Hand-over from the customer visit: mini FPV quadcopter with propeller guards

The customer packs flying toys with its own 2.4 GHz handset and supplies them to a large consumer electronics manufacturer. The range is agreed afresh in yearly talks. They need a small camera quadcopter that beginners fly indoors and in the garden on dry, still days, watching live video. They expect 100,000 a year.

What they ask for:
- Every propeller has a guard right round its tips. The craft will bump into walls and furniture.
- Ready to fly, it is no more than 155 mm wide, 150 mm long and 70 mm high, to suit the gift box. This includes anything that sticks out or swings.
- It weighs 80 g in flight.
- It runs on a nominal 3.7 V, draws 15.5 W in hover and flies for 0.16 h, just under ten minutes.
- The pilot points the camera from straight down to straight up while flying.
- It holds its place over the floor and senses obstacles ahead and on both sides.
- The user swaps the battery by hand, without tools. It charges from a micro-USB B plug, whose metal shell is 6.85 x 1.8 mm.
- Raised lights at the tail show the pilot which way it points. Some versions are sold without them and the range may change each year, so the light unit must come off by hand and leave the craft as it is.

The maker is a consumer products firm with a toolroom, moulding, machining, sheet metal work, printing, plating and painting, circuit board assembly and hand assembly lines. It has the usual suppliers of motors, cells, cameras, connectors, springs, fasteners, castings and rubber parts.

# The design

**What 80 g and ten minutes ask for**

The energy comes first: 15.5 W for 0.16 h is 2.48 Wh. A 700 mAh cell at 3.7 V holds 2.59 Wh and weighs 17 g, so I start from that cell, 25 x 40 x 8 mm.

My estimate of the finished craft is 92 g, not 80 g, and I size the drives for 92 g. Each rotor then lifts 0.092 x 9.81 / 4 = 0.23 N in hover. I want half as much again for climbing, which is 0.34 N. Bumps load the structure harder than flight does.

**Four rings around a battery**

The rotors stand at x = ±41 and y = ±27.5 mm. The battery well is 29.8 mm wide. Beside it I allow 2.35 mm for walls and draft and then a 47.5 mm bore, which puts the rotor axis at 14.9 + 2.35 + 23.75 = 41 mm. The bell mouth and lip add 5.25 mm outside the bore, so the craft is 140 mm wide.

The brief allows 155 mm, which would give 55 mm bores. For the same blade shape and thrust, torque grows with diameter. Full thrust takes about 1.35 mN·m now and would take 1.35 x 27.5 / 23.75 = 1.56 mN·m. The motor gives 1.45 mN·m at its current limit, so I keep the smaller bore.

Like-handed propellers stand on the diagonals, so the four torques cancel.

**Motors that drive the propellers directly**

Each rotor has an 8 x 16 mm coreless brushed motor with a 1 mm shaft. Hover needs about 0.9 mN·m at 31,000 rpm. At 0.5 mN·m per ampere, with a little for friction, that is 1.9 A. The controller holds each motor to 3 A. Thrust goes with speed squared, so 38,000 rpm gives (38/31)² = 1.5 times the hover thrust. These speeds are estimates still to be tested.

The winding loses 1.9² x 0.38 = 1.4 W as heat in hover. Four windows in the top of each pod leave the can's upper edge open to the air. Its temperature over a full flight must still be measured, and the windows enlarged if the ABS softens.

The motor goes in from below against the pod's lid, so thrust pushes it home. A snap-on polypropylene cap holds it up, covers its leads and serves as the landing foot. The propellers are polypropylene too, which bends in a knock where a stiffer plastic would chip.

**A hollow deck from two shells**

The deck between the rings is a closed hollow section. One moulding can't make that, because the core could not come out. I split it into an upper shell with the ducts and a lower frame with the belly, spokes and motor pods, joined by 17 screws from below. Thermoformed skins could be thinner, but they can't carry the screw bosses and inner walls.

Six spokes hold each pod. Five are 1.05 mm wide and 2 mm deep. The sixth is 3.1 mm wide and carries the motor leads in a groove underneath. If one thin spoke took the full 0.34 N, its root at the ring, 24 mm from the rotor's axis, would see 8.2 N·mm on about 0.6 mm³, or roughly 14 MPa. ABS yields at about 40 MPa, and six spokes share the thrust, so they carry it in flight. Tabs on the spokes sit in notches in the ducts.

**Tilting the camera through a half turn**

The pod turns ±90° about a cross axis in an open bay at the nose. A servo beside the bay would reach 12 mm outward and 10.4 mm back from the pivot, into the bore of the front duct. So the 1.7 g servo rides inside the pod, with its output on the pivot line. The output is keyed into a disc that stands still in the frame, and the servo turns the pod around it.

If the whole pod, about 5 g, hung at its front face, it would need 0.005 x 9.81 x 12.6 = 0.6 mN·m. The servo is rated at 5 mN·m and stalls at 7.5, which leaves room for friction and the twisting cable. Gear friction holds the angle.

The pod runs on 6 mm trunnions with 0.2 mm of play. The other disc has a 2.2 mm bore for the seven cores of 0.4 mm. A slit lets them be laid in sideways with their plugs on.

**A battery that lifts out**

A pack sliding in from the tail would block the place where the light unit plugs on, so it drops in from above. The user pinches two latches through openings in the deck and lifts. I estimate 5 N to free it. Stops in the pack's lid keep the latches off the cell.

The pack carries its own protection, charger, button and gauge. A two-blade connector mates as the pack goes down. Four motors at 3 A and 0.6 A for the electronics make 12.6 A, against 15 A for the connector and 17.5 A for the cell.

**Seeing the floor and the walls**

A flow camera looks down through the belly. One infrared emitter looks ahead through a dark window, and two look sideways from the notches between the rings. A single receiver hangs under the tail in a dark dome. One receiver saves weight and wiring, but the sensor pad reaches as low as its tip and hides the level view ahead. The receiver must hang lower, and its view of all three directions needs testing.

**Lights that unplug**

The light unit slides 9 mm into the tail on two rails of unequal height, so it goes in one way up only. A sprung leaf clicks behind the belly's wall, and a four-pin header makes the connection with no loose lead. Two clear polycarbonate rods carry light from LEDs at their feet (not in the model yet) to 62 mm above the ground.

**Moulding 100,000 sets**

All 24 plastic designs are injection moulded. Shells, pack, pod and light unit are ABS, for stiffness and good screw bosses. Caps, propellers and pivot discs are polypropylene, and windows, lenses and rods are polycarbonate. Moulding asks for draft, even walls and cored screw holes. I hold the main walls to 0.9 mm or more so that they fill, and this costs weight. Motors, servo, cameras, video module, cell, connectors and screws are bought.

**Leads, assembly and repair**

Every lead to the main board ends in a keyed plug. Pegs and forks in the frame keep the motor leads clear of the upper shell's walls as it comes down.

Motors and caps go into the lower frame first, then the sensors and video module. The camera pod drops into its forks and is plugged in before the main board covers the video module. The upper shell follows, with its screws. The propellers are pressed on while the craft stands on its caps, which back the motors. The light unit and battery pack go on last. A worn motor comes out from below once its propeller and cap are off, but its leads are laid round a peg and through a fork inside the deck, so the shells must be parted.

**Check against the brief**

- Width: met, 140 mm against 155.
- Length: met, about 134 mm with the camera level and 136 mm as it swings, against 150.
- Height: met, 62 mm to the rod tips against 70.
- Mass: missed, about 92 g against 80. The shells and pack must lose 12 g, mainly through thinner walls; moulding trials must show that these fill and survive bumps.
- Supply: met, one 3.7 V cell.
- Hover power: missed. Four motors at 1.9 A and 2.35 V take 18 W and the electronics 2 W, so 20 W against 15.5. Even at 80 g it would be about 18 x (80/92)^1.5 + 2 = 16.6 W, so a more efficient pairing of motor and propeller has to be found on a thrust stand.
- Flying time: missed. 2.59 Wh / 20 W is 0.13 h, or about seven minutes with a reserve. Reaching 0.16 h at 20 W takes about 865 mAh and 4 g more cell, which raises the power again. At 15.5 W the present cell would last 2.59 / 15.5 = 0.167 h, so the cure is the lower hover power, with hardly any reserve. A discharge at 15.5 W must still show that the cell gives the 2.48 Wh this takes.
- Guards: met round the tips, with 1.4 mm of clearance. The rings are open above, and fingers can reach the blades there and between the spokes. Small flying toys are usually sold like this, with a warning, but the hazard stays open. A 17 x 8 mm label under the belly says to keep fingers, eyes and hair away from the propellers. The customer, who packs the craft, must still repeat it on the gift box and leaflet. Before release the blades and the controller's stop for a jammed rotor must be tried on a child-sized test finger; if they hurt it, the rings need grilles.
- Camera range: not shown. ±90° takes all of the servo's 180° and leaves nothing for tolerance, so a servo with more travel is needed, and its middle must be set with care.
- Battery swap: met, by hand at about 5 N a latch.
- Charging plug: not shown. An opening of 8.2 x 3.4 mm clears the 6.85 x 1.8 mm shell, but the socket behind it has still to be modelled.
- Removable lights: removal is met, by a pull of about 9 N that leaves the tail whole. The LEDs under the rods have still to be modelled.
- Yearly volume: moulding every plastic piece that we make suits 100,000, but tool cycles and assembly time, with 29 screws a craft, must be worked out.
- Bumps, flight indoors and on dry, still days outside, the link to the handset, live video, position holding and obstacle sensing: to be tested.

Three weak spots remain. Thrust is only 1.5 times the weight, and at full thrust the motors run above their rated 1.2 mN·m, so climbs are modest and must be short; the controller needs a timer for that. The 0.3 A charger takes nearly three hours, and the customer must say whether that will do. Brushed motors wear, and their life is untested.

The model that follows still has the heavier walls and the present drives. The changes for mass, hover power, servo travel and the receiver hold up its release, as do the missing charging socket and rod LEDs, and so does the trial with the test finger.

design.py (build123d, millimetres) builds the pieces and their assembly, and ends with product, the parts list, where each made piece names the folder of its shop programs. Its other words: bodies: what moves as one, the first standing still; joins: how the copies of a body hold; joints: a tree, each at 0 in the pose drawn; after: joints that move first; holds_by: the pair that keeps a setting, or hand, or load; stops: copies that meet at the end of a range; cables: drawn only; order: each copy with the way it comes from, and how far; show: about six seconds of the product at work; comes_out: pulls right out; limbs: a latch, tab or flap that bends as part of its piece; yearly: how many are made in a year; spec: the ratings, loads, sizes and flows of such a product; drives: what moves each axis; tools: tool points with their payload; balances: it walks, flies, swims or balances. Part 1 of 3:

FILE: design.py
"""Ducted camera quadcopter. The nose points to -y, and the craft stands on its four motor caps."""

from bisect import bisect
from functools import cache
from math import acos, cos, degrees, radians, sin, tan

from build123d import *


# Mouldings and screws
THIN_WALL, LID_WALL, WALL, STOUT_WALL, END_WALL = 0.9, 0.95, 1.0, 1.12, 1.25
RIB, DRAFT, GAP = 1.0, 1.0, 0.15
SCREW_D, HEAD_D, HEAD_H = 1.2, 2.3, 1.0
PILOT_D, CLEAR_D, COUNTERBORE_D, BOSS_D, SEAT_BOSS_D = 0.95, 1.4, 2.5, 3.2, 4.3
WELL_D, WELL_BOSS_D = 3.15, 5  # a deep counterbore passes the 3 mm bar of a PH0 driver
SHORT_SCREW, MID_SCREW, TIP_ROOM = 4, 6, 0.6
LEAD_IN, CRUSH = 0.4, 0.02
ROOT_R, SHUT_OFF = 0.5, 4  # inside corners between walls; the lean of faces on which cavity and core shut
BOARD_T, BOARD_R, BOARD_BOSS_D = 0.8, 1, 2.9

# Rotors: place, heading of the lead spoke, hand (1 is anticlockwise from above), heading of the blades
# Like hands stand on the diagonals, so that the four torques cancel
RX, RY = 41, 27.5
ROTORS = {"front left": (RX, -RY, 120, -1, 65), "front right": (-RX, -RY, 60, 1, 103),
          "rear right": (-RX, RY, 300, -1, 54), "rear left": (RX, RY, 240, 1, -34)}
CENTRES = [r[:2] for r in ROTORS.values()]
CAGES = [Location((x, y, 0), heading) for x, y, heading, *_ in ROTORS.values()]

# Ducts and deck
FLOOR_Z, THROAT_Z, LIP_Z, DECK_Z = 20, 24, 26.3, 29.6
DUCT_R, CROWN_R, RING_R, LIP_ROUND = 23.75, 27, 29, 1.7
FRONT_Y, FRONT_WALL, NECK_Y, NECK_ANGLE, NOTCH_R = -58, 2, 46.8, 123, 2.5
BAR_END_X, BAR_END_TOP_Y, BAR_END_FOOT_Y, BAR_ROOM_X = 47.5, -55.6, -52.7, 44
WAIST, WAIST_ROUNDS, WAIST_DRAFT, WAIST_EDGE = ((16, 14), (27.4, 2.6)), (2.2, 4), 6, 0.8
LEAD_PEG_AT, LEAD_FORK_AT, LEAD_FORK_W, LEAD_CLIP_W, LEAD_CLIP_Z = (25.55, 225), (17.7, 13.7), 1.2, 1.35, 23.6
TRAY_TOP_Z, TRAY_INSET, TRAY_DRAFT = 26.5, 1.3, 15
GATE_FLAT_X = RX + RING_R - TRAY_INSET - 0.3  # the lower frame's gates lie on flats, 0.6 inside the lip
FLOOR_R, ROOF_Z = DUCT_R + WALL + GAP, DECK_Z - STOUT_WALL
WINDOW_Z, WINDOW_H, WINDOW_ROUND, PANE_T, LEDGE = 24.2, 6, 1.3, 1.0, 0.8
WINDOWS = {"long": (-39.6, -18.2), "short": (18.2, 34.6), "lamp": (36.2, 40.4)}

# Fuselage rows: y, top z, crease x, crease z, flank x, foot x, foot z, skirt x
FUSELAGE = [(-62, 42, 11.2, 41, 14.1, 14.3, 29.0, 14.4), (-58, 42, 11.2, 41, 14.1, 14.9, 29.0, 15.0),
            (-54, 42, 11.2, 41, 14.1, 16.8, 29.4, 15.3), (-48, 42, 11.2, 41, 14.3, 18.8, 29.4, 16.0),
            (-42, 42, 11.2, 41, 14.9, 18.0, 29.2, 16.3), (-34, 42, 11, 41, 15.8, 16.5, 27.8, 16.6),
            (-23, 41.6, 10.8, 40.7, 16.2, 16.4, 27.8, 16.9), (0, 39.9, 10.7, 38.9, 16.3, 16.5, 28.2, 17.3),
            (24, 38, 10.7, 37, 16.3, 16.4, 27.8, 16.9), (40, 36.3, 10.6, 35.2, 16.1, 16.3, 27.6, 16.8),
            (47, 35.3, 10.4, 34, 15.3, 15.8, 27.2, 16.7), (54, 33, 10.0, 31.6, 14.4, 15.2, 26.5, 16.6)]
NOSE_Y, BROW, NOSE_SLOPE, NOSE_ROUND, CHIN_Y = -60.7, (-37.3, 42), 29, 6, -58.8
TAIL_Y, TAIL_ROUND, TAIL_DRAFT = 51.6, 8.5, 2
BAY_X, BAY_Y, BAY_ROUND, BAY_WALL, BAY_DRAFT, BAY_RECESS, BAY_RECESS_Z = 12.3, -38.2, 4, 1.35, 1, 0.8, 35.6
TAIL_LAMP_Y, TAIL_LENS_D, TAIL_RING_D, TAIL_SEAT_Z, TAIL_RECESS_Z = 46, 6.3, 10.2, 32.8, 34.3
TAIL_ARC_D, TAIL_ARC_Z, SCALLOP_AT, SCALLOP_R = (7.8, 9.8), 35.4, (11.6, 51.8, 33.6), 2.6

# Screws between the shells: place, and the heading of the rib that ties the boss to a wall
FOOT_D = 4.5  # stout enough to fill round the screw's head
FOOT_R, FOOT_TOP_Z, FOOT_SEAT_Z, FOOT_ANGLES = 26.6, 24.4, 21.25, (58, -39)
DECK_SCREWS, DECK_SEAT_Z, DECK_JOINT_Z = [(22, -47, 46), (30.4, 0, 180), (18.4, 42.4, -33)], 21.5, 23
NOSE_SCREW_Y, KNOB_D, KNOB_Z = -34.7, 5.5, 7.4
CHEEK_SCREW, CHEEK_SEAT_Z, CHEEK_BLOCK = (14, -57.3), 18.8, (16.2, -55.8)

# Belly
BELLY_PLAN, BELLY_Z, BELLY_ROUND, BELLY_DRAFT = [(14.8, CHIN_Y), (17, -32), (17, TAIL_Y)], 8, 6.5, 4
RIM_STEP, RIM_END_Y, CHEEK_ROOM_Y, RIM_W, RIM_H = (-54.6, 16.8), -34, -46, 3, 0.4
PAD_X, PAD_Y, PAD_Z, PAD_ROUND, PANEL_T = 9.7, (-31.6, -10.4), 6.4, 2.6, 1.0
FLOW_AT, FLOW_D, FLOW_BASE, FLOW_BASE_H = (3.5, -17.3), 5, 6.5, 2.6
PANEL_RINGS = [(3.5, -26.8, 4.4), (-5.3, -15.8, 3.4)]
VENT_PITCH, VENT_W, VENT_L, VENT_YS, VENT_COUNT = 3, 1.2, 9.4, (-0.3, 16.5), 5
RAIL_X, RAIL_Y, RAIL_Z = 10, (-6.2, 22.4), 7.3
SKID_X, SKID_W, SKID_Y = 10.8, 2.8, (28, 48)
HATCH_X, HATCH_Y, HATCH_LINE = 8.2, (32.5, 44), (0.5, 0.15)
LABEL_X, LABEL_Y, LABEL_T = 8.5, (23.2, 31.2), 0.15  # on the flat between the vents and the hatch
DOME_Y, DOME_D, DOME_RING_D, DOME_FLANGE_D, DOME_SEAT_Z, DOME_Z, DOME_RING_GAP = 44, 7, 10.5, 8.2, 9.4, 5.2, 3

# Spokes and motor pods
SPOKE_PATH, SPOKE_DEPTH, SPOKE_W, KNEE_R = [(4.4, 11.9), (19.8, 15.7), (24.2, 21.2)], 2.0, 1.05, 4
LEAD_SPOKE_W, GROOVE_W, GROOVE_DEPTH, TAB_W = 3.1, 1.2, 0.9, 5
PLUG_WINDOW_R, PLUG_WINDOW_W = (25.1, 26.7), 3.2  # passes a motor's plug, 3 x 1.3
POD_R, POD_BOTTOM_Z, POD_TOP_Z, POD_WINDOW_W = 5.25, 9, 22.4, 2.2
MOTOR_D, MOTOR_L, SHAFT_D, SHAFT_OUT, SEAT_D, SEAT_L = 8, 16, 1.0, 6, 7.98, 2.8
BRUSH_CAP_D, BRUSH_CAP_H, CRUSH_RIB_D = 7.2, 0.6, 1.2
CAP_CRUSH, BACKING_L, BACKING_GAP = 0.05, 4, 0.05  # the cap's grip on the can, and its rib under the brush cap
MOTOR_TOP_Z = POD_TOP_Z - 1.15
CATCH_W, CATCH_R, CATCH_TOP_Z, GUIDE_R, GUIDE_TOP_Z = 3.5, 5.35, 17.6, 6.3, 18.8
LUG_W, LUG_R, LUG_Z, CATCH_PLAY = 1.0, 6.15, (14.4, 16), 0.25
CAP_SHOULDER_Z, CAP_STEPS, EAR_R, COVER_END_R = 3, ((1.5, 0), (2.8, 1.3)), (14.3, 18.3), 26.9
COVER_TOP_Z = FLOOR_Z - 0.05

# Propeller rows: radius, width seen from above, twist, thickness
HUB_D, HUB_Z, BLADE_Z, GATE_D, GATE_RING_D = 3.7, (23.6, 28.5), 26.1, 0.8, 1.7
MARK_D, MARK_H, MARK_R = 1, 0.25, 3.6  # a dot on each clockwise blade and on its pod
PROP_BORE, PROP_FLATS = 0.99, 0.9  # three flats crush on the 1 mm shaft
BLADE = [(1.0, 2.2, 40, 1.3), (3.5, 3.8, 36, 1.1), (7.5, 6.2, 28, 0.85), (12.5, 7.6, 19, 0.8), (17.5, 7.1, 13.5, 0.8), (20.5, 6.0, 11.5, 0.8),
         (21.8, 5.1, 11, 0.8), (22.3, 4.0, 10.5, 0.8)]
BLADE_CAMBER, BLADE_EDGE = 0.04, 0.3  # blades and their edges are thick enough to fill
BLADE_SECTION = [(1, 0), (0.8, 0.7), (0.5, 0.97)]  # share of the half width, share of the thickness that is added to the edge's

# Camera pod rows: distance from the pivot, half width, half height, corner radius
PIVOT = Vector(0, -52.4, 26.2)
POD_FRONT = [(0, 8.75, 10.1, 4.6), (-4, 8.5, 9.75, 4.5), (-8.5, 7.9, 8.8, 4.1), (-12.6, 7.1, 7.5, 3.6)]
POD_REAR = [POD_FRONT[0], (4.5, 8.6, 9.6, 4.6), (8.5, 8.35, 8.0, 4.4), (11.3, 7.9, 5.9, 3.9), (12.6, 6.6, 4.0, 3.0)]
BEZEL_D, GLASS_D, LENS_SEAT_Y = 11.5, 8.7, -11
DISC_D, DISC_X, TRUNNION_D, TRUNNION_X, COLLAR_D, KEY_W, KEY_X, CABLE_BORE = 16.8, (9.7, 11.8), 6, 7.6, 7.6, 4, 14, 2.2
THRUST_X, LONG_TRUNNION_X, DISC_SLIT_W, FORK_W = 12, 7.1, 1, 6.6
POD_PIN_X, POD_PIN_Z, POD_PEG_D, POD_SEAT_Y = 3.3, 6.3, 1.4, 1.4
CAMERA_W, CAMERA_Y, BARREL_D = 8, (-6.9, -4.1), 6.8
SERVO_X, SERVO_Y, SERVO_H, SPLINE_D, SPLINE_FLAT, SPLINE_X = (-6.4, 5.6), (-3.1, 10.4), 6.2, 3, 1.1, -10.6

# Battery pack and its well
LID_Y, SILL_Z, LID_ROUND, LID_CORNER, SEAM = (-23, 39.5), 30.3, 2, 4.5, 0.1
PIT_X, PIT_Y, PIT_Z, PIT_ROUND, PIT_WALL = 14.9, (-22.95, 39.45), 23.2, 2.5, 1.9
LATCH_FOOT, LATCH_TOP, LATCH_TOP_Z, LATCH_PLAY = 11.8, 7.4, 35.2, 0.4
HOOD_X, HOOD_GROW, HOOD_FACE = (11.4, 16.6), (3, 1.1), ((16.4, 30.3), (16.1, 33.6), (15.1, 37))
LATCH_ARM_W, LATCH_ROOT_X, HOOK_W, HOOK_X, HOOK_Z, HOOK_SLOPE = 23.4, 11, 6, 15.25, (27.2, 29), 15
LATCH_PIVOT, LATCH_SWING, LATCH_STOP_L, LATCH_STOP_Z = (13.5, 23.75), 8, 8, 33.9
BUTTON_AT, BUTTON_SIZE, DOT_X, DOT_Y, DOT_PITCH, DOT_D = (-4.1, -13.2), (6, 4), 1, -15.8, 2.75, 1.3
DOTS, DOT_PLAY = [(DOT_X + k * DOT_PITCH, DOT_Y) for k in range(4)], 0.2
CELL_SIZE, CELL_Y, TAPE_T, CELL_RIB_YS = (25, 40, 8), 7.5, 0.3, (15, 25)
PACK_BOARD_X, PACK_BOARD_Y, PACK_BOARD_Z, PACK_POST = 10, (-21.8, 18.5), 34.2, (0, 16.6)
PACK_SCREWS, PACK_TAIL_SCREW, PACK_SEAT_T = [(-7.4, -19), (7.4, -19)], (0, 33.5), 1.2
SWITCH_H, SWITCH_TRAVEL, LID_PAD_Z = 2.5, 0.2, 38.85
SWITCH_POST_W, SWITCH_POST_Y = 3.6, (-14.4, -12.8)
USB_OPENING = (8.2, 3.4)  # for the 6.85 x 1.8 shell of a micro-USB B plug; the pack is taken out to charge
PLUG_Y, PLUG_SIZE, BLADE_PITCH, PLUG_BLADE = -17.5, (9, 4.4), 4, (2.4, 0.6, 5.6)
PIT_WINDOWS = [(-19.5, 14), (16.5, 36)]
LOCATOR_YS, LOCATOR_Z = (-16, 28), SILL_Z - 1.2
FEED_POST, FEED_POST_D = (-8, 32), 1.4  # the lid is gated at its foot, in the free room behind the cell
PACK_END_PLAY, PACK_END_DRAFT = 0.25, 7  # the tray's ends fall away, so that a cocked pack can't wedge
PACK_X, PACK_Y, TRAY_Z = PIT_X - GAP, (PIT_Y[0] + PACK_END_PLAY, PIT_Y[1] - PACK_END_PLAY), PIT_Z + SEAM
TRAY_FLOOR_Z, TRAY_ROUND = TRAY_Z + THIN_WALL, ROOT_R + THIN_WALL

# Boards and emitters in the frame
MAIN_X, MAIN_Y, MAIN_Z = 13.2, (-31, 32), 16
MAIN_SCREWS = [(x, y) for x in (-10.6, 10.6) for y in (-28.4, 29.4)]
PLUG_POSTS, PLUG_POST_D, BAROMETER_AT = [(-1.2, -21), (-1.2, -14)], 2, (8.6, 7.4)
VIDEO_X, VIDEO_Y, VIDEO_Z, VIDEO_SCREWS = 11, (-8, 24), 12.8, [(-8.7, -5.7), (8.7, 21.7)]
LED_BASE, LED_DOME_D, LED_L, LED_LEGS = (3.2, 2.4, 1.4), 1.8, 3, (0.5, 2.54, 2.5)  # legs: square, pitch, cropped length
HEADLAMP_SIZE, HEADLAMP_AT = (3.5, 2.8, 1.9), (sum(WINDOWS["lamp"]) / 2, -53.5)
FRONT_LED_Y, SIDE_LED_X, FRONT_EMITTER_X = -52.8, 48.8, -27
RECEIVER_D, RECEIVER_L, RECEIVER_FLANGE = 3, 4, (3.8, 1)
ANTENNA_D, ANTENNA_L, ANTENNA_AT = 2.4, 16, (-8, 35)

# Sockets on the main board, by their middles, and the lands for the cell's tabs
MOTOR_SOCKETS = [(9.3 * x / RX, 23.4 * y / RY) for x, y in CENTRES]
SIDE_EMITTER_SOCKETS, FRONT_EMITTER_SOCKET, HEADLAMP_SOCKET = [(10.8, -2.2), (-10.8, -2.2)], (-6.35, -28.4), (6.35, -28.4)
SERVO_SOCKET, VIDEO_SOCKET, RECEIVER_SOCKET, TAIL_SOCKET = (0, -27.7), (-8.5, 7.6), (-2.6, 25.3), (-4.8, 29.4)
CELL_PADS = [(-4, 16.5), (4, 16.5)]

# Rear module
MODULE_PLAN, MODULE_Z, MODULE_DRAFT = [(13.2, 51.6, 2.4), (14.1, 58.5, 2.4), (9.6, 65.5, 1.2)], (20.1, 29.6, 35.2), 6
FIN_PITCH, FIN_W, FIN_Y, FIN_COUNT, FIN_PAD_X = 2.3, 1.25, 66.7, 5, (6.6, 9)
SOCKET_AT, SOCKET_D, ROD_LEAN, ROD_HEADING = (13.7, 59.6, 32.3), 5.7, 27, 32
ROD_D, ROD_TIP_D, ROD_OUT, ROD_IN = 3.2, 2.6, 33, 5.5
ROD_FLAT, ROD_FLAT_L = 1.2, 3  # a flat on the root sinks the gate's scar
TONGUE_X, TONGUE_Y, JAMB_X, GUIDE_L = (5.5, 6.7), (42.5, 58), 8.2, 2.8
RAIL_TOPS = {1: 24.4, -1: 23.2}  # unequal, so that the module goes in one way up only
CLICK_X, CLICK_DEPTH, CLICK_RAMP, CLICK_PRELOAD = 3.1, 0.7, 50, 0.2
MODULE_BOARD_X, MODULE_BOARD_Y, MODULE_BOARD_Z, MODULE_SCREW_Y = 5.2, (52.3, 63), 25, 60.6
ROD_LED_AT, WING_W = (10.9, 57.9), 3  # on the rod's axis, 1.4 under its foot
PIN_PITCH, PIN_W, PIN_L, PIN_Z, PIN_ROW_Y, HEADER_Y = 2, 0.5, 4, 24, 54.8, (51.8, 53.3)  # four-way pin header, 2.0 pitch
PIN_XS, TAIL_SOCKET_SIZE = [PIN_PITCH * (k - 1.5) for k in range(4)], (8.4, 4.3, 2.2)


# ---------------------------------------------------------------- drawing aids

def polar(centre, r, angle):
    return (centre[0] + r * cos(radians(angle)), centre[1] + r * sin(radians(angle)))


def oblong(x0, x1, y0, y1, r=0):
    with BuildSketch() as plan:
        with Locations(((x0 + x1) / 2, (y0 + y1) / 2)):
            RectangleRounded(abs(x1 - x0), abs(y1 - y0), r) if r else Rectangle(abs(x1 - x0), abs(y1 - y0))
    return plan.sketch


def figure(corners, inset=0):
    """A polygon through (u, v) or (u, v, corner radius)."""
    with BuildSketch() as plan:
        with BuildLine():
            Polyline([c[:2] for c in corners], close=True)
        make_face()
        for u, v, r in (c for c in corners if len(c) > 2 and c[2]):
            fillet(plan.vertices().sort_by_distance((u, v, 0))[0], r)
        if inset:
            offset(amount=-inset, kind=Kind.INTERSECTION, mode=Mode.REPLACE)
    return plan.sketch


def symmetric(corners):
    return [*corners, *((-c[0], *c[1:]) for c in reversed(corners))]


def prism(plan, wide, narrow, draft=DRAFT, on=Plane.XY):
    """A plan drawn along the plane's normal, drafted from its wide end to its narrow end."""
    with BuildPart() as body:
        extrude(plan, abs(narrow - wide), dir=(0, 0, 1), taper=draft)
        if (body.part.center().Z > 0) != (narrow > wide):
            mirror(about=Plane.XY, mode=Mode.REPLACE)
    return body.part.solid().moved(on.offset(wide).location)


def block(x0, x1, y0, y1, wide, narrow, draft=0, r=0):
    return prism(oblong(x0, x1, y0, y1, r), wide, narrow, draft)


def across(profile, x0, x1):
    """A side profile in (y, z), drawn from x0 to x1."""
    return prism(profile, x0, x1, 0, Plane.YZ)


def along(profile, wide_y, narrow_y, draft=0):
    """A front profile in (x, z), drawn from one y to another."""
    return prism(profile, -wide_y, -narrow_y, draft, Plane.XZ)


def pin(at, d, wide, narrow, draft=0, on=Plane.XY):
    with BuildSketch() as plan:
        with Locations(tuple(at[:2])):
            Circle(d / 2)
    return prism(plan.sketch, wide, narrow, draft, on)


def pilot(at, mouth, floor):
    """The cored hole for a tapping screw."""
    return pin(at, PILOT_D + 0.04, mouth, floor, 0.6)


def turned(corners):
    """A profile in (r, z), turned about z."""
    with BuildPart() as body:
        revolve(Plane.XZ * figure(corners), Axis.Z)
    return body.part.solid()


def both(*shapes):
    return [s for shape in shapes for s in (shape, shape.mirror(Plane.YZ))]


def pair(*shapes):
    return [s for shape in shapes for s in (shape, shape.rotate(Axis.Z, 180))]


def in_cages(*shapes):
    return [shape.moved(cage) for cage in CAGES for shape in shapes]


def faired(rows, count):
    """Rows at even steps, on curves that pass through the given rows without overshoot."""
    rates = [[(v - u) / (b[0] - a[0]) for u, v in zip(a, b)] for a, b in zip(rows, rows[1:])]
    slopes = [rates[0], *([2 * p * q / (p + q) if p * q > 0 else 0 for p, q in zip(a, b)] for a, b in zip(rates, rates[1:])), rates[-1]]
    for i in range(count):
        y = rows[0][0] + (rows[-1][0] - rows[0][0]) * i / (count - 1)
        k = min(bisect([r[0] for r in rows], y), len(rows) - 1) - 1
        h = rows[k + 1][0] - rows[k][0]
        t = (y - rows[k][0]) / h
        yield [(1 + 2 * t) * (1 - t) ** 2 * a + t * (1 - t) ** 2 * h * p + t * t * (3 - 2 * t) * b + t * t * (t - 1) * h * q
               for a, b, p, q in zip(rows[k], rows[k + 1], slopes[k], slopes[k + 1])]


# ---------------------------------------------------------------- the skin; t is how far a body lies inside it

@cache
def deck_plan(t=0):
    front, rear = (RX, -RY), (RX, RY)
    facet = polar(front, RING_R, degrees(acos(RING_R / (-FRONT_Y - RY))) - 90)
    notch = (RX + (RING_R ** 2 - RY ** 2) ** 0.5, 0)
    leave = polar(rear, RING_R, NECK_ANGLE)
    neck = (leave[0] - (leave[1] - NECK_Y) / tan(radians(NECK_ANGLE - 90)), NECK_Y)
    with BuildSketch() as plan:
        with BuildLine():
            Polyline((0, FRONT_Y), (RX, FRONT_Y), facet)
            ThreePointArc(facet, polar(front, RING_R, 0), notch)
            ThreePointArc(notch, polar(rear, RING_R, 0), leave)
            Polyline(leave, neck, (0, NECK_Y))
            mirror(about=Plane.YZ)
        make_face()
        for (x, y), r in (((RX, FRONT_Y), 6), (notch, NOTCH_R), (neck, 4)):
            fillet([plan.vertices().sort_by_distance((side * x, y, 0))[0] for side in (1, -1)], r)
        if t:
            offset(amount=-t, mode=Mode.REPLACE)
    return plan.sketch


@cache
def deck(t=0):
    """The plate that joins the four rings, with its rounded lip."""
    with BuildPart() as body:
        add(prism(deck_plan(t), FLOOR_Z - 1 if t else LIP_Z, DECK_Z - STOUT_WALL * t, 0))
        fillet(body.edges().group_by(Axis.Z)[-1], LIP_ROUND - t)
    return body.part


@cache
def ducts(t=0):
    """The four bell-mouthed bores."""
    with BuildPart() as bore:
        with BuildSketch(Plane.XZ):
            with BuildLine():
                throat, crown = (DUCT_R + 0.05 + t, THROAT_Z), (CROWN_R + t / 5, DECK_Z + 0.03 - t)
                Polyline(crown, (crown[0], DECK_Z + 20), (0, DECK_Z + 20), (0, FLOOR_Z - 2), (DUCT_R - 0.05 + t, FLOOR_Z - 2), throat)
                Bezier(throat, (throat[0] + 0.05, LIP_Z + 0.6 - t / 2), (throat[0] + 1.2 - t / 2, DECK_Z - 0.2 - t), crown)
            make_face()
        revolve(axis=Axis.Z)
    return [bore.part.solid().moved(Location((x, y, 0), 0 if x > 0 else 180)) for x, y in CENTRES]


def waist_plan(grow):
    (x0, y0), (x1, y1) = WAIST
    return figure([(x0, -y0, WAIST_ROUNDS[0]), (x1, -y1, WAIST_ROUNDS[1]), (x1, y1, WAIST_ROUNDS[1]), (x0, y0, WAIST_ROUNDS[0])], -grow)


@cache
def waists(t=0):
    """The two finger openings beside the battery latches."""
    return both(prism(waist_plan(t), DECK_Z + 0.5, FLOOR_Z - 1.5, WAIST_DRAFT))


def waist_edges():
    """The deck rolls over into each finger opening."""
    lean = tan(radians(WAIST_DRAFT))
    rows = [(WAIST_EDGE * (1 - cos(radians(a))), DECK_Z + 0.06 - WAIST_EDGE * (1 - sin(radians(a)))) for a in (0, 25, 50, 75)]
    with BuildPart() as edge:
        loft([Plane.XY.offset(z) * waist_plan(out - 0.03 - (DECK_Z + 0.5 - z) * lean) for out, z in rows])
    return both(edge.part)


def fuselage_section(row, t, roof):
    y, top, crease_x, crease_z, flank, foot_x, foot_z, skirt = row
    if t:
        top, crease_x, crease_z, flank, foot_x, foot_z, skirt = top - roof * t, crease_x - t / 3, crease_z - roof * t, flank - t, flank + 0.1 - t, LIP_Z + 1, flank + 0.5 - t
    drop, base = crease_z - foot_z, FLOOR_Z - bool(t)
    side = [(crease_x, crease_z), (crease_x + 0.65 * (flank - crease_x), crease_z - 0.22 * drop), (flank - 0.3, crease_z - 0.45 * drop),
            (flank - 0.1, foot_z + 0.25 * drop / (1 + 2 * (foot_x - flank))), (foot_x, foot_z)]
    edges = [Edge.make_three_point_arc((-crease_x, y, crease_z), (0, y, top), (crease_x, y, crease_z)), Edge.make_line((skirt, y, base), (-skirt, y, base))]
    for s in (1, -1):
        edges += [Edge.make_bezier(*[(s * x, y, z) for x, z in side]), Edge.make_line((s * foot_x, y, foot_z), (s * skirt, y, base))]
    return Wire(edges)


@cache
def back(t=0, roof=WALL):
    """The crowned back with its two creases and the flare of the cheeks."""
    return Solid.make_loft([fuselage_section(row, t, roof) for row in faired(FUSELAGE, 30)])


@cache
def tail_plan(t=0):
    x = BELLY_PLAN[-1][0] + 0.5
    return figure(symmetric([(x + 8, NOSE_Y - 10), (x - 0.6, TAIL_Y, TAIL_ROUND)]), t)


def behind_nose(inset=0):
    """All that lies behind the nose's sloping face."""
    slope = tan(radians(NOSE_SLOPE))
    return across(figure([(CHIN_Y + 1.2, FLOOR_Z - 2), (TAIL_Y + 3, FLOOR_Z - 2), (TAIL_Y + 3, BROW[1] + 6), (BROW[0] + 6 / slope, BROW[1] + 6),
                          (NOSE_Y, BROW[1] - (BROW[0] - NOSE_Y) * slope, NOSE_ROUND), (NOSE_Y, FLOOR_Z + 2, 3)], inset), -RX, RX)


@cache
def fuselage(t=0):
    with BuildPart() as body:
        add(back(t, STOUT_WALL))
        add(behind_nose(t / 2), mode=Mode.INTERSECT)
        add(prism(tail_plan(END_WALL * t), FLOOR_Z - 1, BROW[1] + 2, TAIL_DRAFT), mode=Mode.INTERSECT)
    return body.part


@cache
def bay(t=0):
    """The camera bay, undercut below the brow."""
    plan = lambda back_y: oblong(-BAY_X - t, BAY_X + t, NOSE_Y - 10, back_y + t, BAY_ROUND + t)
    if t:
        return [prism(plan(BAY_Y + BAY_RECESS), BROW[1] + 3, FLOOR_Z - 2, 0.55)]
    return [prism(plan(BAY_Y), FLOOR_Z - 2, BROW[1] + 3, BAY_DRAFT), prism(plan(BAY_Y + BAY_RECESS), FLOOR_Z - 2, BAY_RECESS_Z, BAY_DRAFT)]


def lid_zone(grow=0):
    """The stretch of the back that the battery lid takes."""
    (y0, y1), top, lean = LID_Y, BROW[1] + 4, 0.16 if grow else -0.16
    return across(figure([(y0, SILL_Z, LID_ROUND), (y1, SILL_Z, LID_ROUND), (y1 + lean, top), (y0 - lean, top)], -grow), -DUCT_R, DUCT_R)


def pit(grow=0, floor=0):
    return block(-PIT_X - grow, PIT_X + grow, PIT_Y[0] - floor, PIT_Y[1] + floor, SILL_Z + 3, PIT_Z - floor, DRAFT, PIT_ROUND + grow)


@cache
def tray_skin(t=0):
    """The lower frame's leaning wall round the rings; its rim is flattened at the four gates."""
    with BuildPart() as body:
        add(prism(deck_plan(TRAY_INSET + t), TRAY_TOP_Z, FLOOR_Z + (WALL if t else 0), TRAY_DRAFT))
        add(block(t - GATE_FLAT_X, GATE_FLAT_X - t, 2 * FRONT_Y, -2 * FRONT_Y, TRAY_TOP_Z + SEAM, FLOOR_Z - 1, DRAFT), mode=Mode.INTERSECT)
    return body.part


def lower_bay(t=0):
    return block(-BAY_X - 0.15 - t, BAY_X + 0.15 + t, NOSE_Y - 20, BAY_Y + 0.15 + t, BELLY_Z - 1, FLOOR_Z + 1, 0.7, BAY_ROUND + t)


def belly_plan(inset=0):
    (x0, y0), (x1, y1), (x2, y2) = BELLY_PLAN
    return figure(symmetric([(x0, y0 - 12, 9), (x1, y1, 80), (x2, y2, TAIL_ROUND)]), inset)


@cache
def belly(t=0):
    (_, y0), _, (_, y2) = BELLY_PLAN
    toe = (RIM_END_Y + 2, BELLY_Z - 0.9 + 1.15 * t)
    hollow = [(CHEEK_ROOM_Y + t - 0.2, FLOOR_Z + 1), (CHEEK_ROOM_Y + t, toe[1] + (toe[0] - CHEEK_ROOM_Y - t) * (RIM_STEP[1] - toe[1] + t) / (toe[0] - RIM_STEP[0]))]
    chin = hollow if t else [(y0, FLOOR_Z + 1), (y0, CHEEK_SEAT_Z), (RIM_STEP[0], CHEEK_SEAT_Z), RIM_STEP]
    with BuildPart() as body:
        add(prism(belly_plan(STOUT_WALL * t), FLOOR_Z, BELLY_Z + STOUT_WALL * t, BELLY_DRAFT))
        fillet(body.edges().group_by(Axis.Z)[0], BELLY_ROUND - t)
        add(across(figure([*chin, toe, (y2 + 5, BELLY_Z - 0.9), (y2 + 5, FLOOR_Z + 1)]), -RX, RX), mode=Mode.INTERSECT)
        add(lower_bay(END_WALL * t), mode=Mode.SUBTRACT)
    return body.part


def spoke_line(shift):
    """The spokes' path in (r, z), moved square to itself."""
    a, knee, b = map(Vector, SPOKE_PATH)
    n1, n2 = ((q - p).normalized().rotate(Axis.Z, 90) for p, q in ((a, knee), (knee, b)))
    points = (a + Vector(0, shift / n1.Y), knee + (n1 + n2) * (shift / (1 + n1.dot(n2))), b + Vector(0, shift / n2.Y))
    return [(p.X, p.Y, r) for p, r in zip(points, (0, KNEE_R - shift, 0))]


def spoke_band(low, high, width):
    return along(figure([*spoke_line(low), *reversed(spoke_line(high))]), -width / 2, width / 2)


def pod_skin(rows, t=0, length=None):
    """One half of the camera pod, lofted along y from the pivot."""
    squeeze = (length or abs(rows[-1][0]) - t) / abs(rows[-1][0])
    with BuildPart() as body:
        loft([Plane.XZ.offset(-y * squeeze) * oblong(t - w, w - t, t - h, h - t, r - t) for y, w, h, r in rows])
    return body.part


def module_plan(t=0):
    return figure(symmetric(MODULE_PLAN), t)


@cache
def module_hood(t=0):
    _, seam, top = MODULE_Z
    x, front, rear = MODULE_PLAN[1][0] + 0.4, MODULE_PLAN[0][1] - 0.2, MODULE_PLAN[2][1] + 0.5
    with BuildPart() as body:
        add(prism(module_plan(t), seam, top + 2, 4))
        add(along(figure([(-x, seam - 3), (x, seam - 3), (x, top - 1.6, 4.5), (0, top + 0.2, 45), (-x, top - 1.6, 4.5)], t), front - 2, rear + 2),
            mode=Mode.INTERSECT)
        add(across(figure([(front, seam - 3), (rear, seam - 3), (rear, seam + 1.9, 2), (front + 5, top, 14), (front, top, 1.5)], t), -x - 2, x + 2),
            mode=Mode.INTERSECT)
    return body.part


SOCKET = Location(SOCKET_AT, ROD_HEADING)
ROD_SEATS = [Location((side * SOCKET_AT[0], *SOCKET_AT[1:]), 90 - side * (90 - ROD_HEADING)) * Rot(0, ROD_LEAN, 0) for side in (1, -1)]
FEET = [(sx * x, sy * y, degrees(acos(-sx * cos(radians(a)))) * (-1 if sy * a > 0 else 1))
        for sx in (1, -1) for sy in (1, -1) for a in FOOT_ANGLES for x, y in [polar((RX, RY), FOOT_R, a)]]
DECK_BOSSES = [*DECK_SCREWS, *((-x, y, 180 - a) for x, y, a in DECK_SCREWS)]
NOSE_SCREW = (0, NOSE_SCREW_Y)
NOSE_SCREWS = [NOSE_SCREW, *((side * CHEEK_SCREW[0], CHEEK_SCREW[1]) for side in (1, -1))]


# ---------------------------------------------------------------- shells

def tied_boss(x, y, heading, d, z):
    """A boss that hangs from the roof, drawn out toward the wall beside it."""
    return block(-d / 2, d / 2 + 3, -d / 2, d / 2, BROW[1] + 1, z, 0.6, d / 2 - 0.01).moved(Location((x, y, 0), heading))


def rooted(body):
    """A wall or boss with a round root under the deck's roof."""
    size = body.bounding_box()
    with BuildPart() as root:
        add([body, block(size.min.X - 1, size.max.X + 1, size.min.Y - 1, size.max.Y + 1, ROOF_Z, DECK_Z)])
        fillet(root.faces().filter_by(Plane.XY).filter_by_position(Axis.Z, ROOF_Z - SEAM, ROOF_Z + SEAM)[0].inner_wires()[0].edges(), ROOT_R)
    return root.part


def window_plan(name, inset=0):
    x0, x1 = WINDOWS[name]
    return oblong(x0 + inset, x1 - inset, WINDOW_Z - WINDOW_H / 2 + inset, WINDOW_Z + WINDOW_H / 2 - inset, WINDOW_ROUND - inset)


def window_cuts():
    return [cut for name in WINDOWS for cut in (along(window_plan(name), FRONT_Y - 1, FRONT_Y + PANE_T),
                                                along(window_plan(name, LEDGE), FRONT_Y, FRONT_Y + FRONT_WALL + 0.3))]


def tab_notches():
    """Their flared mouths find the spokes' tabs as the shell comes down."""
    mouth, lean = TAB_W / 2 + SEAM, tan(radians(DRAFT))
    profile = figure(symmetric([(mouth + 2 * LEAD_IN, FLOOR_Z - LEAD_IN), (mouth - lean, FLOOR_Z + LEAD_IN), (mouth - 5 * lean, THROAT_Z)]))
    notch = across(profile, DUCT_R - 1, FLOOR_R + 0.2)
    return in_cages(*(notch.rotate(Axis.Z, a) for a in range(0, 360, 60)))


def hook_recesses():
    return both(block(PIT_X - 3, HOOK_X + SEAM, -HOOK_W / 2 - 0.5, HOOK_W / 2 + 0.5, FLOOR_Z + 1, HOOK_Z[1] + SEAM, 0.5))


def well_windows(x):
    return [block(-x, x, *ys, FLOOR_Z + 1, HOOK_Z[0], SHUT_OFF) for ys in PIT_WINDOWS]


def well_openings():
    """The battery well is an open frame: the pack rests on a cross bar and four corners."""
    end_x = PIT_X - 3
    return [*well_windows(PIT_X + 0.87),
            block(-end_x, end_x, PIT_Y[0] - 3.6, PIT_WINDOWS[0][0] + 1, FLOOR_Z + 1, BROW[1] - 3.5, SHUT_OFF),
            block(-end_x, end_x, PIT_WINDOWS[-1][1] - 1, PIT_Y[1] + 2.6, FLOOR_Z + 1, TAIL_SEAT_Z, SHUT_OFF)]


def tongue_slot():
    """Ways for the module's rails and leaf, and the pocket of its socket."""
    w, length, h = TAIL_SOCKET_SIZE
    (inner, outer), outside = TONGUE_X, TAIL_Y + 1
    return [*(block(side * (inner - SEAM), side * (outer + GAP), TAIL_Y - 2, outside, FLOOR_Z - 1, top + SEAM, 0.6) for side, top in RAIL_TOPS.items()),
            block(-inner - 0.5, inner + 0.5, TAIL_Y - 2, outside, FLOOR_Z - 1, PIN_Z - h / 2 - 0.7),
            block(-w / 2 - SEAM, w / 2 + SEAM, TAIL_Y - length - 0.15, outside, FLOOR_Z - 1, PIN_Z + h / 2, 0.6)]


def upper_guides():
    """Two cheeks hold the module's socket between them and pinch the rails apart; a rib on each bears on a rail's tip."""
    (inner, outer), tip, lean = TONGUE_X, TONGUE_Y[0], tan(radians(0.55))
    root_z, foot_z, w = BROW[1] - 5, PIN_Z - TAIL_SOCKET_SIZE[2] / 2 - 0.7, TAIL_SOCKET_SIZE[0]
    face = inner + CRUSH + (root_z - MODULE_Z[0]) * lean
    cheek = prism(figure([(w / 2 - 0.05, tip), (face, tip), (face, TAIL_Y - 2.4), (face - 0.15, TAIL_Y - 1.6), (face - 0.15, TAIL_Y), (w / 2 - 0.4, TAIL_Y),
                          (w / 2 - 0.4, TAIL_LAMP_Y + 0.7), (w / 2 - 0.05, TAIL_LAMP_Y + 0.3)]), root_z, foot_z, 0.55)
    return [*both(cheek), *(block(side * (inner - 0.5), side * (outer + 0.1), tip + 0.1, tip + GUIDE_L, root_z, top - CRUSH, 0.55) for side, top in RAIL_TOPS.items())]


def lower_guides():
    """Two posts under the tips of the module's rails."""
    return both(block(TONGUE_X[0] - 0.15, TONGUE_X[1] + 0.15, TONGUE_Y[0], TONGUE_Y[0] + GUIDE_L, BELLY_Z + 0.5, MODULE_Z[0] + CRUSH, 0.55))


def duct_stiffeners():
    """Each duct's wall is stouter at its four quarters."""
    band = block(-RING_R, RING_R, -5.5, 5.5, FLOOR_Z - 1, DECK_Z)
    cross = band.fuse(band.rotate(Axis.Z, 90))
    return [duct & cross.moved(Pos(*centre)) for duct, centre in zip(ducts(STOUT_WALL), CENTRES)]


def cheek_cores():
    return both(along(figure([(BAY_X, DECK_Z - 2), (BAY_X + 3.5, DECK_Z - 2), (BAY_X + 1.9, DECK_Z + 2), (BAY_X, DECK_Z + 2)]), BAY_Y,
                      PIVOT.Y + FORK_W / 2 + 0.8))


@cache
def upper_room():
    """All that the core leaves hollow under the upper shell."""
    with BuildPart() as bar_room:
        add(prism(bar_room_plan(), FLOOR_Z - 2, ROOF_Z, 0.6))
        fillet(bar_room.edges().group_by(Axis.Z)[-1], ROOT_R)
    with BuildPart() as nose_wall:
        add(block(-BAR_END_X - 0.04, BAR_END_X + 0.04, FRONT_Y - 1, -RY - 15, DECK_Z, FLOOR_Z - 2, 0.7))
        add(bar_room.part, mode=Mode.SUBTRACT)
    with BuildPart() as hump:
        add(fuselage(WALL))
        add(block(-RX, RX, NOSE_Y - 5, BAY_Y - 2, BROW[1] + 5, FLOOR_Z - 2, 0.6), mode=Mode.SUBTRACT)
    with BuildPart() as room:
        add(deck(WALL))
        add([*ducts(THIN_WALL), *map(rooted, waists(WALL)), nose_wall.part], mode=Mode.SUBTRACT)
        add([rooted(tied_boss(*boss, BOSS_D + 0.2, DECK_JOINT_Z)) for boss in DECK_BOSSES], mode=Mode.SUBTRACT)
        add(duct_stiffeners(), mode=Mode.SUBTRACT)
        add(tail_skirt(), mode=Mode.SUBTRACT)
        add([hump.part, *cheek_cores()])
        add([*bay(BAY_WALL), lid_zone(END_WALL + SEAM), pit(PIT_WALL, STOUT_WALL).cut(*well_windows(DUCT_R))], mode=Mode.SUBTRACT)
        add([*(tied_boss(*foot, FOOT_D + 0.4, FOOT_TOP_Z) for foot in FEET), tied_boss(*NOSE_SCREW, -90, BOSS_D + 0.2, FLOOR_Z),
             *both(block(BAY_X - 1, CHEEK_BLOCK[0] + 0.1, FRONT_Y - 1, CHEEK_BLOCK[1], DECK_Z, FLOOR_Z - 2, 0.5)),
             pin((0, TAIL_LAMP_Y), TAIL_RING_D + 2.2, BROW[1], TAIL_SEAT_Z, DRAFT), *upper_guides()], mode=Mode.SUBTRACT)
    return room.part


def tail_skirt():
    return block(-BELLY_PLAN[2][0], BELLY_PLAN[2][0], NECK_Y - 2.2, TAIL_Y + 2, DECK_Z, FLOOR_Z - 2, 0.7)


def bar_room_plan(t=0):
    return figure(symmetric([(BAR_ROOM_X, -RY), (BAR_ROOM_X, FRONT_Y + FRONT_WALL + 2.1), (RX - 0.3, FRONT_Y + FRONT_WALL - 0.05)]), t)


def front_bar():
    """The face under the lip that carries the windows; its ends twist into the rings."""
    plan = lambda front, end: figure(symmetric([(BAR_END_X, -RY - 15), (BAR_END_X, end), (RX + 0.6, front, 3)]))
    with BuildPart() as body:
        loft([Plane.XY.offset(FLOOR_Z) * plan(FRONT_Y + 0.15, BAR_END_FOOT_Y), Plane.XY.offset(LIP_Z) * plan(FRONT_Y + 0.05, BAR_END_TOP_Y)], ruled=True)
    return body.part


@cache
def upper_skin():
    with BuildPart() as skin:
        add([deck(), front_bar(), prism(deck_plan(WALL + 0.2), FLOOR_Z, LIP_Z, 0),
             block(-BELLY_PLAN[2][0] - 0.5, BELLY_PLAN[2][0] + 0.5, NECK_Y - 3, NECK_Y + 0.07, FLOOR_Z, LIP_Z, 0.7)
             & tail_skirt()])
        add([*ducts(), *waists()], mode=Mode.SUBTRACT)
        add(waist_edges(), mode=Mode.SUBTRACT)
        add(fuselage())
        add(bay(), mode=Mode.SUBTRACT)
    return skin.part


def make_upper_shell():
    with BuildPart() as shell:
        add(upper_skin())
        add([lid_zone(SEAM), pit()], mode=Mode.SUBTRACT)
        add(upper_room(), mode=Mode.SUBTRACT)
        add([pin(foot, FOOT_D, LIP_Z + 0.4, FOOT_TOP_Z, 0.6) for foot in FEET])
        # Windows, notches for the spokes' tabs and the pod's forks, the pack's hooks, the module's tongue and the well's openings
        add([*window_cuts(), *tab_notches(), *hook_recesses(), *tongue_slot()], mode=Mode.SUBTRACT)
        add(block(-KEY_X - 0.6, KEY_X + 0.6, PIVOT.Y - FORK_W / 2 - GAP, PIVOT.Y + FORK_W / 2 + GAP, FLOOR_Z - 1, PIVOT.Z + KEY_W / 2 + 0.05, 0.5),
            mode=Mode.SUBTRACT)
        add(well_openings(), mode=Mode.SUBTRACT)
        # Tail lamp: a recess ahead of it, a raised arc behind it, and a scallop in each corner of the tail
        with BuildSketch(Plane.XY.offset(TAIL_RECESS_Z)):
            with Locations((0, TAIL_LAMP_Y)):
                Circle(TAIL_RING_D / 2)
                Rectangle(TAIL_RING_D + 1, 3, mode=Mode.SUBTRACT)
                Circle(TAIL_LENS_D / 2 + 0.9)
        extrude(amount=3, mode=Mode.SUBTRACT)
        with BuildSketch(Plane.XY.offset(TAIL_SEAT_Z + 0.6)):
            with Locations((0, TAIL_LAMP_Y)):
                Circle(TAIL_ARC_D[1] / 2)
                Circle(TAIL_ARC_D[0] / 2, mode=Mode.SUBTRACT)
            add(oblong(-TAIL_RING_D, TAIL_RING_D, TAIL_LAMP_Y + 0.8, TAIL_Y), mode=Mode.INTERSECT)
        extrude(amount=TAIL_ARC_Z - TAIL_SEAT_Z - 0.6)
        add(both(Solid.make_sphere(SCALLOP_R).moved(Pos(*SCALLOP_AT))), mode=Mode.SUBTRACT)
        add(pin((0, TAIL_LAMP_Y), TAIL_LENS_D + 0.1, TAIL_SEAT_Z - 1, BROW[1]), mode=Mode.SUBTRACT)
        # Pilot holes
        add([*(pilot(foot, FOOT_TOP_Z, FOOT_SEAT_Z + MID_SCREW + TIP_ROOM) for foot in FEET),
             *(pilot(boss, DECK_JOINT_Z, DECK_SEAT_Z + MID_SCREW + TIP_ROOM) for boss in DECK_BOSSES),
             *(pilot(at, FLOOR_Z, CHEEK_SEAT_Z + MID_SCREW + TIP_ROOM) for at in NOSE_SCREWS)], mode=Mode.SUBTRACT)
    return shell.part

def motor_bore():
    """A drafted bore that ends in a light seat, 6 MPa in the wall; three ribs steady the can, and the cap holds it up and centres its foot."""
    r = SEAT_D / 2
    rib = pin((r + CRUSH_RIB_D / 2 - 0.01, 0), CRUSH_RIB_D, MOTOR_TOP_Z - SEAT_L + 0.2, POD_BOTTOM_Z + 0.4, 0.55)
    with BuildPart() as bore:
        add(turned([(0, POD_BOTTOM_Z - 1), (r + 0.5, POD_BOTTOM_Z - 1), (r + 0.16, POD_BOTTOM_Z + 0.4), (r + 0.05, MOTOR_TOP_Z - SEAT_L - 0.4),
                    (r, MOTOR_TOP_Z - SEAT_L), (r, MOTOR_TOP_Z), (0, MOTOR_TOP_Z)]))
        add([rib.rotate(Axis.Z, a) for a in range(60, 360, 120)], mode=Mode.SUBTRACT)
    return bore.part.solid()


def lead_holes():
    """The leads pass under the thick spoke's tab and up through a window behind it."""
    return [block(DUCT_R - 0.3, PLUG_WINDOW_R[1] - 0.5, -GROOVE_W / 2 - 0.03, GROOVE_W / 2 + 0.03, FLOOR_Z - 2, FLOOR_Z + 1.8, 0.7),
            block(*PLUG_WINDOW_R, -PLUG_WINDOW_W / 2, PLUG_WINDOW_W / 2, FLOOR_Z - 2, FLOOR_Z + 2.4)]


def lead_clips():
    """Gussets tie the thick spoke's tab to the floor past its window; a peg and a fork keep the leads clear of the walls that come down."""
    (x, y), half = LEAD_FORK_AT, LEAD_FORK_W / 2
    gussets = [block(FLOOR_R - 0.2, PLUG_WINDOW_R[1] - 0.1, s * (PLUG_WINDOW_W / 2 - 0.1), s * (TAB_W / 2 - 0.05), FLOOR_Z + 0.5, FLOOR_Z + 2) for s in (1, -1)]
    clips = both(pin(polar((RX, RY), *LEAD_PEG_AT), LEAD_CLIP_W, FLOOR_Z + 0.5, LEAD_CLIP_Z, 0.6),
                 *(block(x - LEAD_CLIP_W / 2, x + LEAD_CLIP_W / 2, y + s * half, y + s * (half + LEAD_CLIP_W), FLOOR_Z + 0.5, LEAD_CLIP_Z, 0.6)
                   for s in (1, -1)))
    return [*in_cages(*gussets), *clips, *(clip.mirror(Plane.XZ) for clip in clips)]


def key_forks():
    """The pod's two keys drop into these, and stay there while the upper shell comes down."""
    seat, outer, top = KEY_W / 2 + 0.05, FORK_W / 2, PIVOT.Z + KEY_W / 2 - 0.5
    half = [(outer, FLOOR_Z), (outer - 0.07, top - 0.6), (outer - 0.25, top), (seat + 0.3, top), (seat + 0.02, top - 0.6), (seat, PIVOT.Z - KEY_W / 2)]
    return both(across(figure([(PIVOT.Y + y, z) for y, z in symmetric(half)]), BAY_X, KEY_X + 1)
                & block(BAY_X + 0.15, KEY_X + 0.3, PIVOT.Y - FORK_W, PIVOT.Y + FORK_W, FLOOR_Z, top, 0.6))


def flow_fence():
    """Three sides of a pocket that clocks the flow camera's square base; its flex leaves by the fourth."""
    (x, y), inner, floor = FLOW_AT, FLOW_BASE / 2 + 0.05, PAD_Z + PANEL_T + END_WALL
    with BuildPart() as fence:
        add(block(x - inner - RIB, x + inner + RIB, y - inner - RIB, y + inner - 0.5, floor - 0.3, floor + 1.8, 0.6))
        add([block(x - inner, x + inner, y - inner, y + inner, floor - 1, floor + 2),
             block(x - inner - LEAD_IN, x + inner + LEAD_IN, y - inner - LEAD_IN, y + inner + 1, floor + 1.8, floor + 1, 30)], mode=Mode.SUBTRACT)
    return fence.part


def bay_rim():
    """The flat band that stands round the bay's mouth."""
    (y0, z0), (y1, z1) = RIM_STEP, (RIM_END_Y + 2, BELLY_Z - 0.9)
    with BuildPart() as rim:
        add(block(-BAY_X - RIM_W, BAY_X + RIM_W, NOSE_Y - 10, BAY_Y + RIM_W + 0.4, z0, z1 - 1, 2, BAY_ROUND + RIM_W))
        add(across(figure([(y0 + 0.3, z0 - 0.1 - RIM_H), (y1, z1 - RIM_H), (y1, z0 + 1), (y0 + 0.3, z0 + 1)]), -RX, RX), mode=Mode.INTERSECT)
        add(lower_bay(), mode=Mode.SUBTRACT)
    return rim.part


@cache
def rotor_cage():
    """A motor pod with its six spokes and their tabs. The thick spoke lies along +x."""
    half, waist_z = SPOKE_DEPTH / 2, SPOKE_PATH[0][1]
    window = figure(symmetric([(POD_WINDOW_W / 2, POD_TOP_Z + 1), (POD_WINDOW_W / 2 - 0.06, POD_TOP_Z - 2.4, 0.6)]))
    with BuildPart() as thin:
        add(spoke_band(-half, half, SPOKE_W))
        fillet([e for e in thin.edges() if abs(e.center().Y) > SPOKE_W / 4 and abs(e.tangent_at().X) > 0.1], 0.35)
    with BuildPart() as thick:
        add(spoke_band(-half, half + 0.3, LEAD_SPOKE_W))
        fillet([e for e in thick.edges() if abs(e.center().Y) > 1 and abs(e.tangent_at().X) > 0.1
                and e.distance_to(spoke_band(half, half + 1, 4)) < 0.01], 0.9)
    with BuildPart() as tab:
        add(block(DUCT_R - 1, FLOOR_R + 0.15, -TAB_W / 2, TAB_W / 2, FLOOR_Z, THROAT_Z - SEAM, DRAFT))
        add(pin((0, 0), 2 * DUCT_R + 0.1, THROAT_Z, FLOOR_Z - 1, DRAFT), mode=Mode.SUBTRACT)
    with BuildPart() as cage:
        add(turned([(0, POD_BOTTOM_Z), (POD_R - 0.06, POD_BOTTOM_Z), (POD_R, waist_z), (POD_R - 0.2, POD_TOP_Z, 0.7), (0, POD_TOP_Z)]))
        add([thick.part, *(thin.part.rotate(Axis.Z, a) for a in range(60, 360, 60)), *(tab.part.rotate(Axis.Z, a) for a in range(0, 360, 60))])
        # Guides and lugs for the cap's two catches
        add(pair(*both(*(block(CATCH_W / 2 + SEAM, CATCH_W / 2 + SEAM + 1.1, POD_R - 1.2, GUIDE_R - 0.3, waist_z, end, 0.7)
                         for end in (POD_BOTTOM_Z, GUIDE_TOP_Z))),
                 across(figure([(POD_R - 0.4, LUG_Z[0] - 0.4), (LUG_R, LUG_Z[1] - 0.3), (LUG_R, LUG_Z[1]), (POD_R - 0.4, LUG_Z[1])]), -LUG_W / 2, LUG_W / 2)))
        add([motor_bore(), pin((0, 0), 3, POD_TOP_Z + 1, MOTOR_TOP_Z - 1),
             spoke_band(-half - 2.5, GROOVE_DEPTH - half, 2).moved(Pos(-0.01, 0, 0))
             & block(0, RING_R, -GROOVE_W / 2 - 0.07, GROOVE_W / 2 + 0.07, POD_BOTTOM_Z - 1, THROAT_Z, 0.55),
             block(SEAT_D / 2 - 1, SPOKE_PATH[0][0], -GROOVE_W / 2, GROOVE_W / 2, POD_BOTTOM_Z - 1, waist_z - half + GROOVE_DEPTH),
             *(across(window, 3.1, POD_R + 1).rotate(Axis.Z, a) for a in range(0, 360, 90))], mode=Mode.SUBTRACT)
    return cage.part


def panel_plan(inset):
    return oblong(inset - PAD_X, PAD_X - inset, PAD_Y[0] + inset, PAD_Y[1] - inset, PAD_ROUND - inset)


def emitter_notches():
    return both(block(SIDE_LED_X + 1, SIDE_LED_X + 6, -LED_BASE[0] / 2 - 0.2, LED_BASE[0] / 2 + 0.2, TRAY_TOP_Z + 1, WINDOW_Z - LED_BASE[1] / 2, DRAFT))


def foot_holes():
    return [pin(foot, CLEAR_D + 0.05, FOOT_TOP_Z, FOOT_SEAT_Z, 0.6) for foot in FEET]


def counterbores():
    """In the feet between two spokes the bore opens toward the duct, whose wall closes it."""
    r = COUNTERBORE_D / 2
    closed = pin((0, 0), 2 * r, FLOOR_Z - 1, FOOT_SEAT_Z, DRAFT)
    opened = prism(figure([(-r, -r, r - 0.01), (r + 1, -r), (r + 1, r), (-r, r, r - 0.01)]), FLOOR_Z - 1, FOOT_SEAT_Z, DRAFT)
    return [*(bore.moved(Location((x, y, 0), heading)) for (x, y, heading), bore in zip(FEET, [closed, opened] * 4)),
            *(pin(boss, COUNTERBORE_D + 0.2, BELLY_Z + 4, DECK_SEAT_Z, 0.6) for boss in DECK_BOSSES),
            pin(NOSE_SCREW, WELL_D, KNOB_Z - 1, CHEEK_SEAT_Z, 0.55)]


@cache
def tray():
    """The floor under the deck, with the wall that shows below the lip."""
    inner_x, floor_top = BELLY_PLAN[1][0] - STOUT_WALL, FLOOR_Z + WALL
    with BuildPart() as nose:
        add(block(-BAR_END_X - GAP, BAR_END_X + GAP, FRONT_Y - 1, -RY - 14, FLOOR_Z - 1, DECK_Z))
        add(prism(bar_room_plan(GAP + 0.05), FLOOR_Z - 1, floor_top, 0), mode=Mode.SUBTRACT)
    with BuildPart() as body:
        add(tray_skin())
        add(tray_skin(WALL), mode=Mode.SUBTRACT)
        add(prism(bar_room_plan(GAP + 0.05), FLOOR_Z, floor_top, 0))
        add(nose.part, mode=Mode.SUBTRACT)
        add([*(pin(foot, FOOT_D, FOOT_TOP_Z, FLOOR_Z, 0.6) for foot in FEET),
             *(pin(boss, SEAT_BOSS_D, FLOOR_Z, DECK_JOINT_Z, DRAFT) for boss in DECK_BOSSES)])
        add([*(pin(centre, 2 * FLOOR_R + 0.45, TRAY_TOP_Z + 1, FLOOR_Z - 1, 1.6) for centre in CENTRES), *waists(WALL + GAP),
             *(pin(foot, FOOT_D + 0.5, FOOT_TOP_Z, TRAY_TOP_Z + 1) for foot in FEET), *emitter_notches()], mode=Mode.SUBTRACT)
        # The floor stops short of the belly, the bay and the upper shell's tail
        add([block(-inner_x, inner_x, CHEEK_ROOM_Y + 0.5, TAIL_Y, FLOOR_Z - 1, DECK_Z),
             block(-BAY_X - BAY_WALL, BAY_X + BAY_WALL, FRONT_Y, 0, FLOOR_Z - 1, DECK_Z),
             block(-inner_x - STOUT_WALL - GAP, inner_x + STOUT_WALL + GAP, NECK_Y - 2.4, TAIL_Y, FLOOR_Z - 1, DECK_Z),
             block(-inner_x - STOUT_WALL - GAP, inner_x + STOUT_WALL + GAP, NECK_Y - 6, TAIL_Y, DECK_JOINT_Z, DECK_Z),
             block(-CHEEK_BLOCK[0] - GAP, CHEEK_BLOCK[0] + GAP, FRONT_Y, CHEEK_BLOCK[1] + GAP, FLOOR_Z - 1, DECK_Z),
             *(block(-inner_x - 3, inner_x + 3, y - 9, y + 9, FLOOR_Z - 1, DECK_Z) for y in (-RY, RY))], mode=Mode.SUBTRACT)
    return body.part
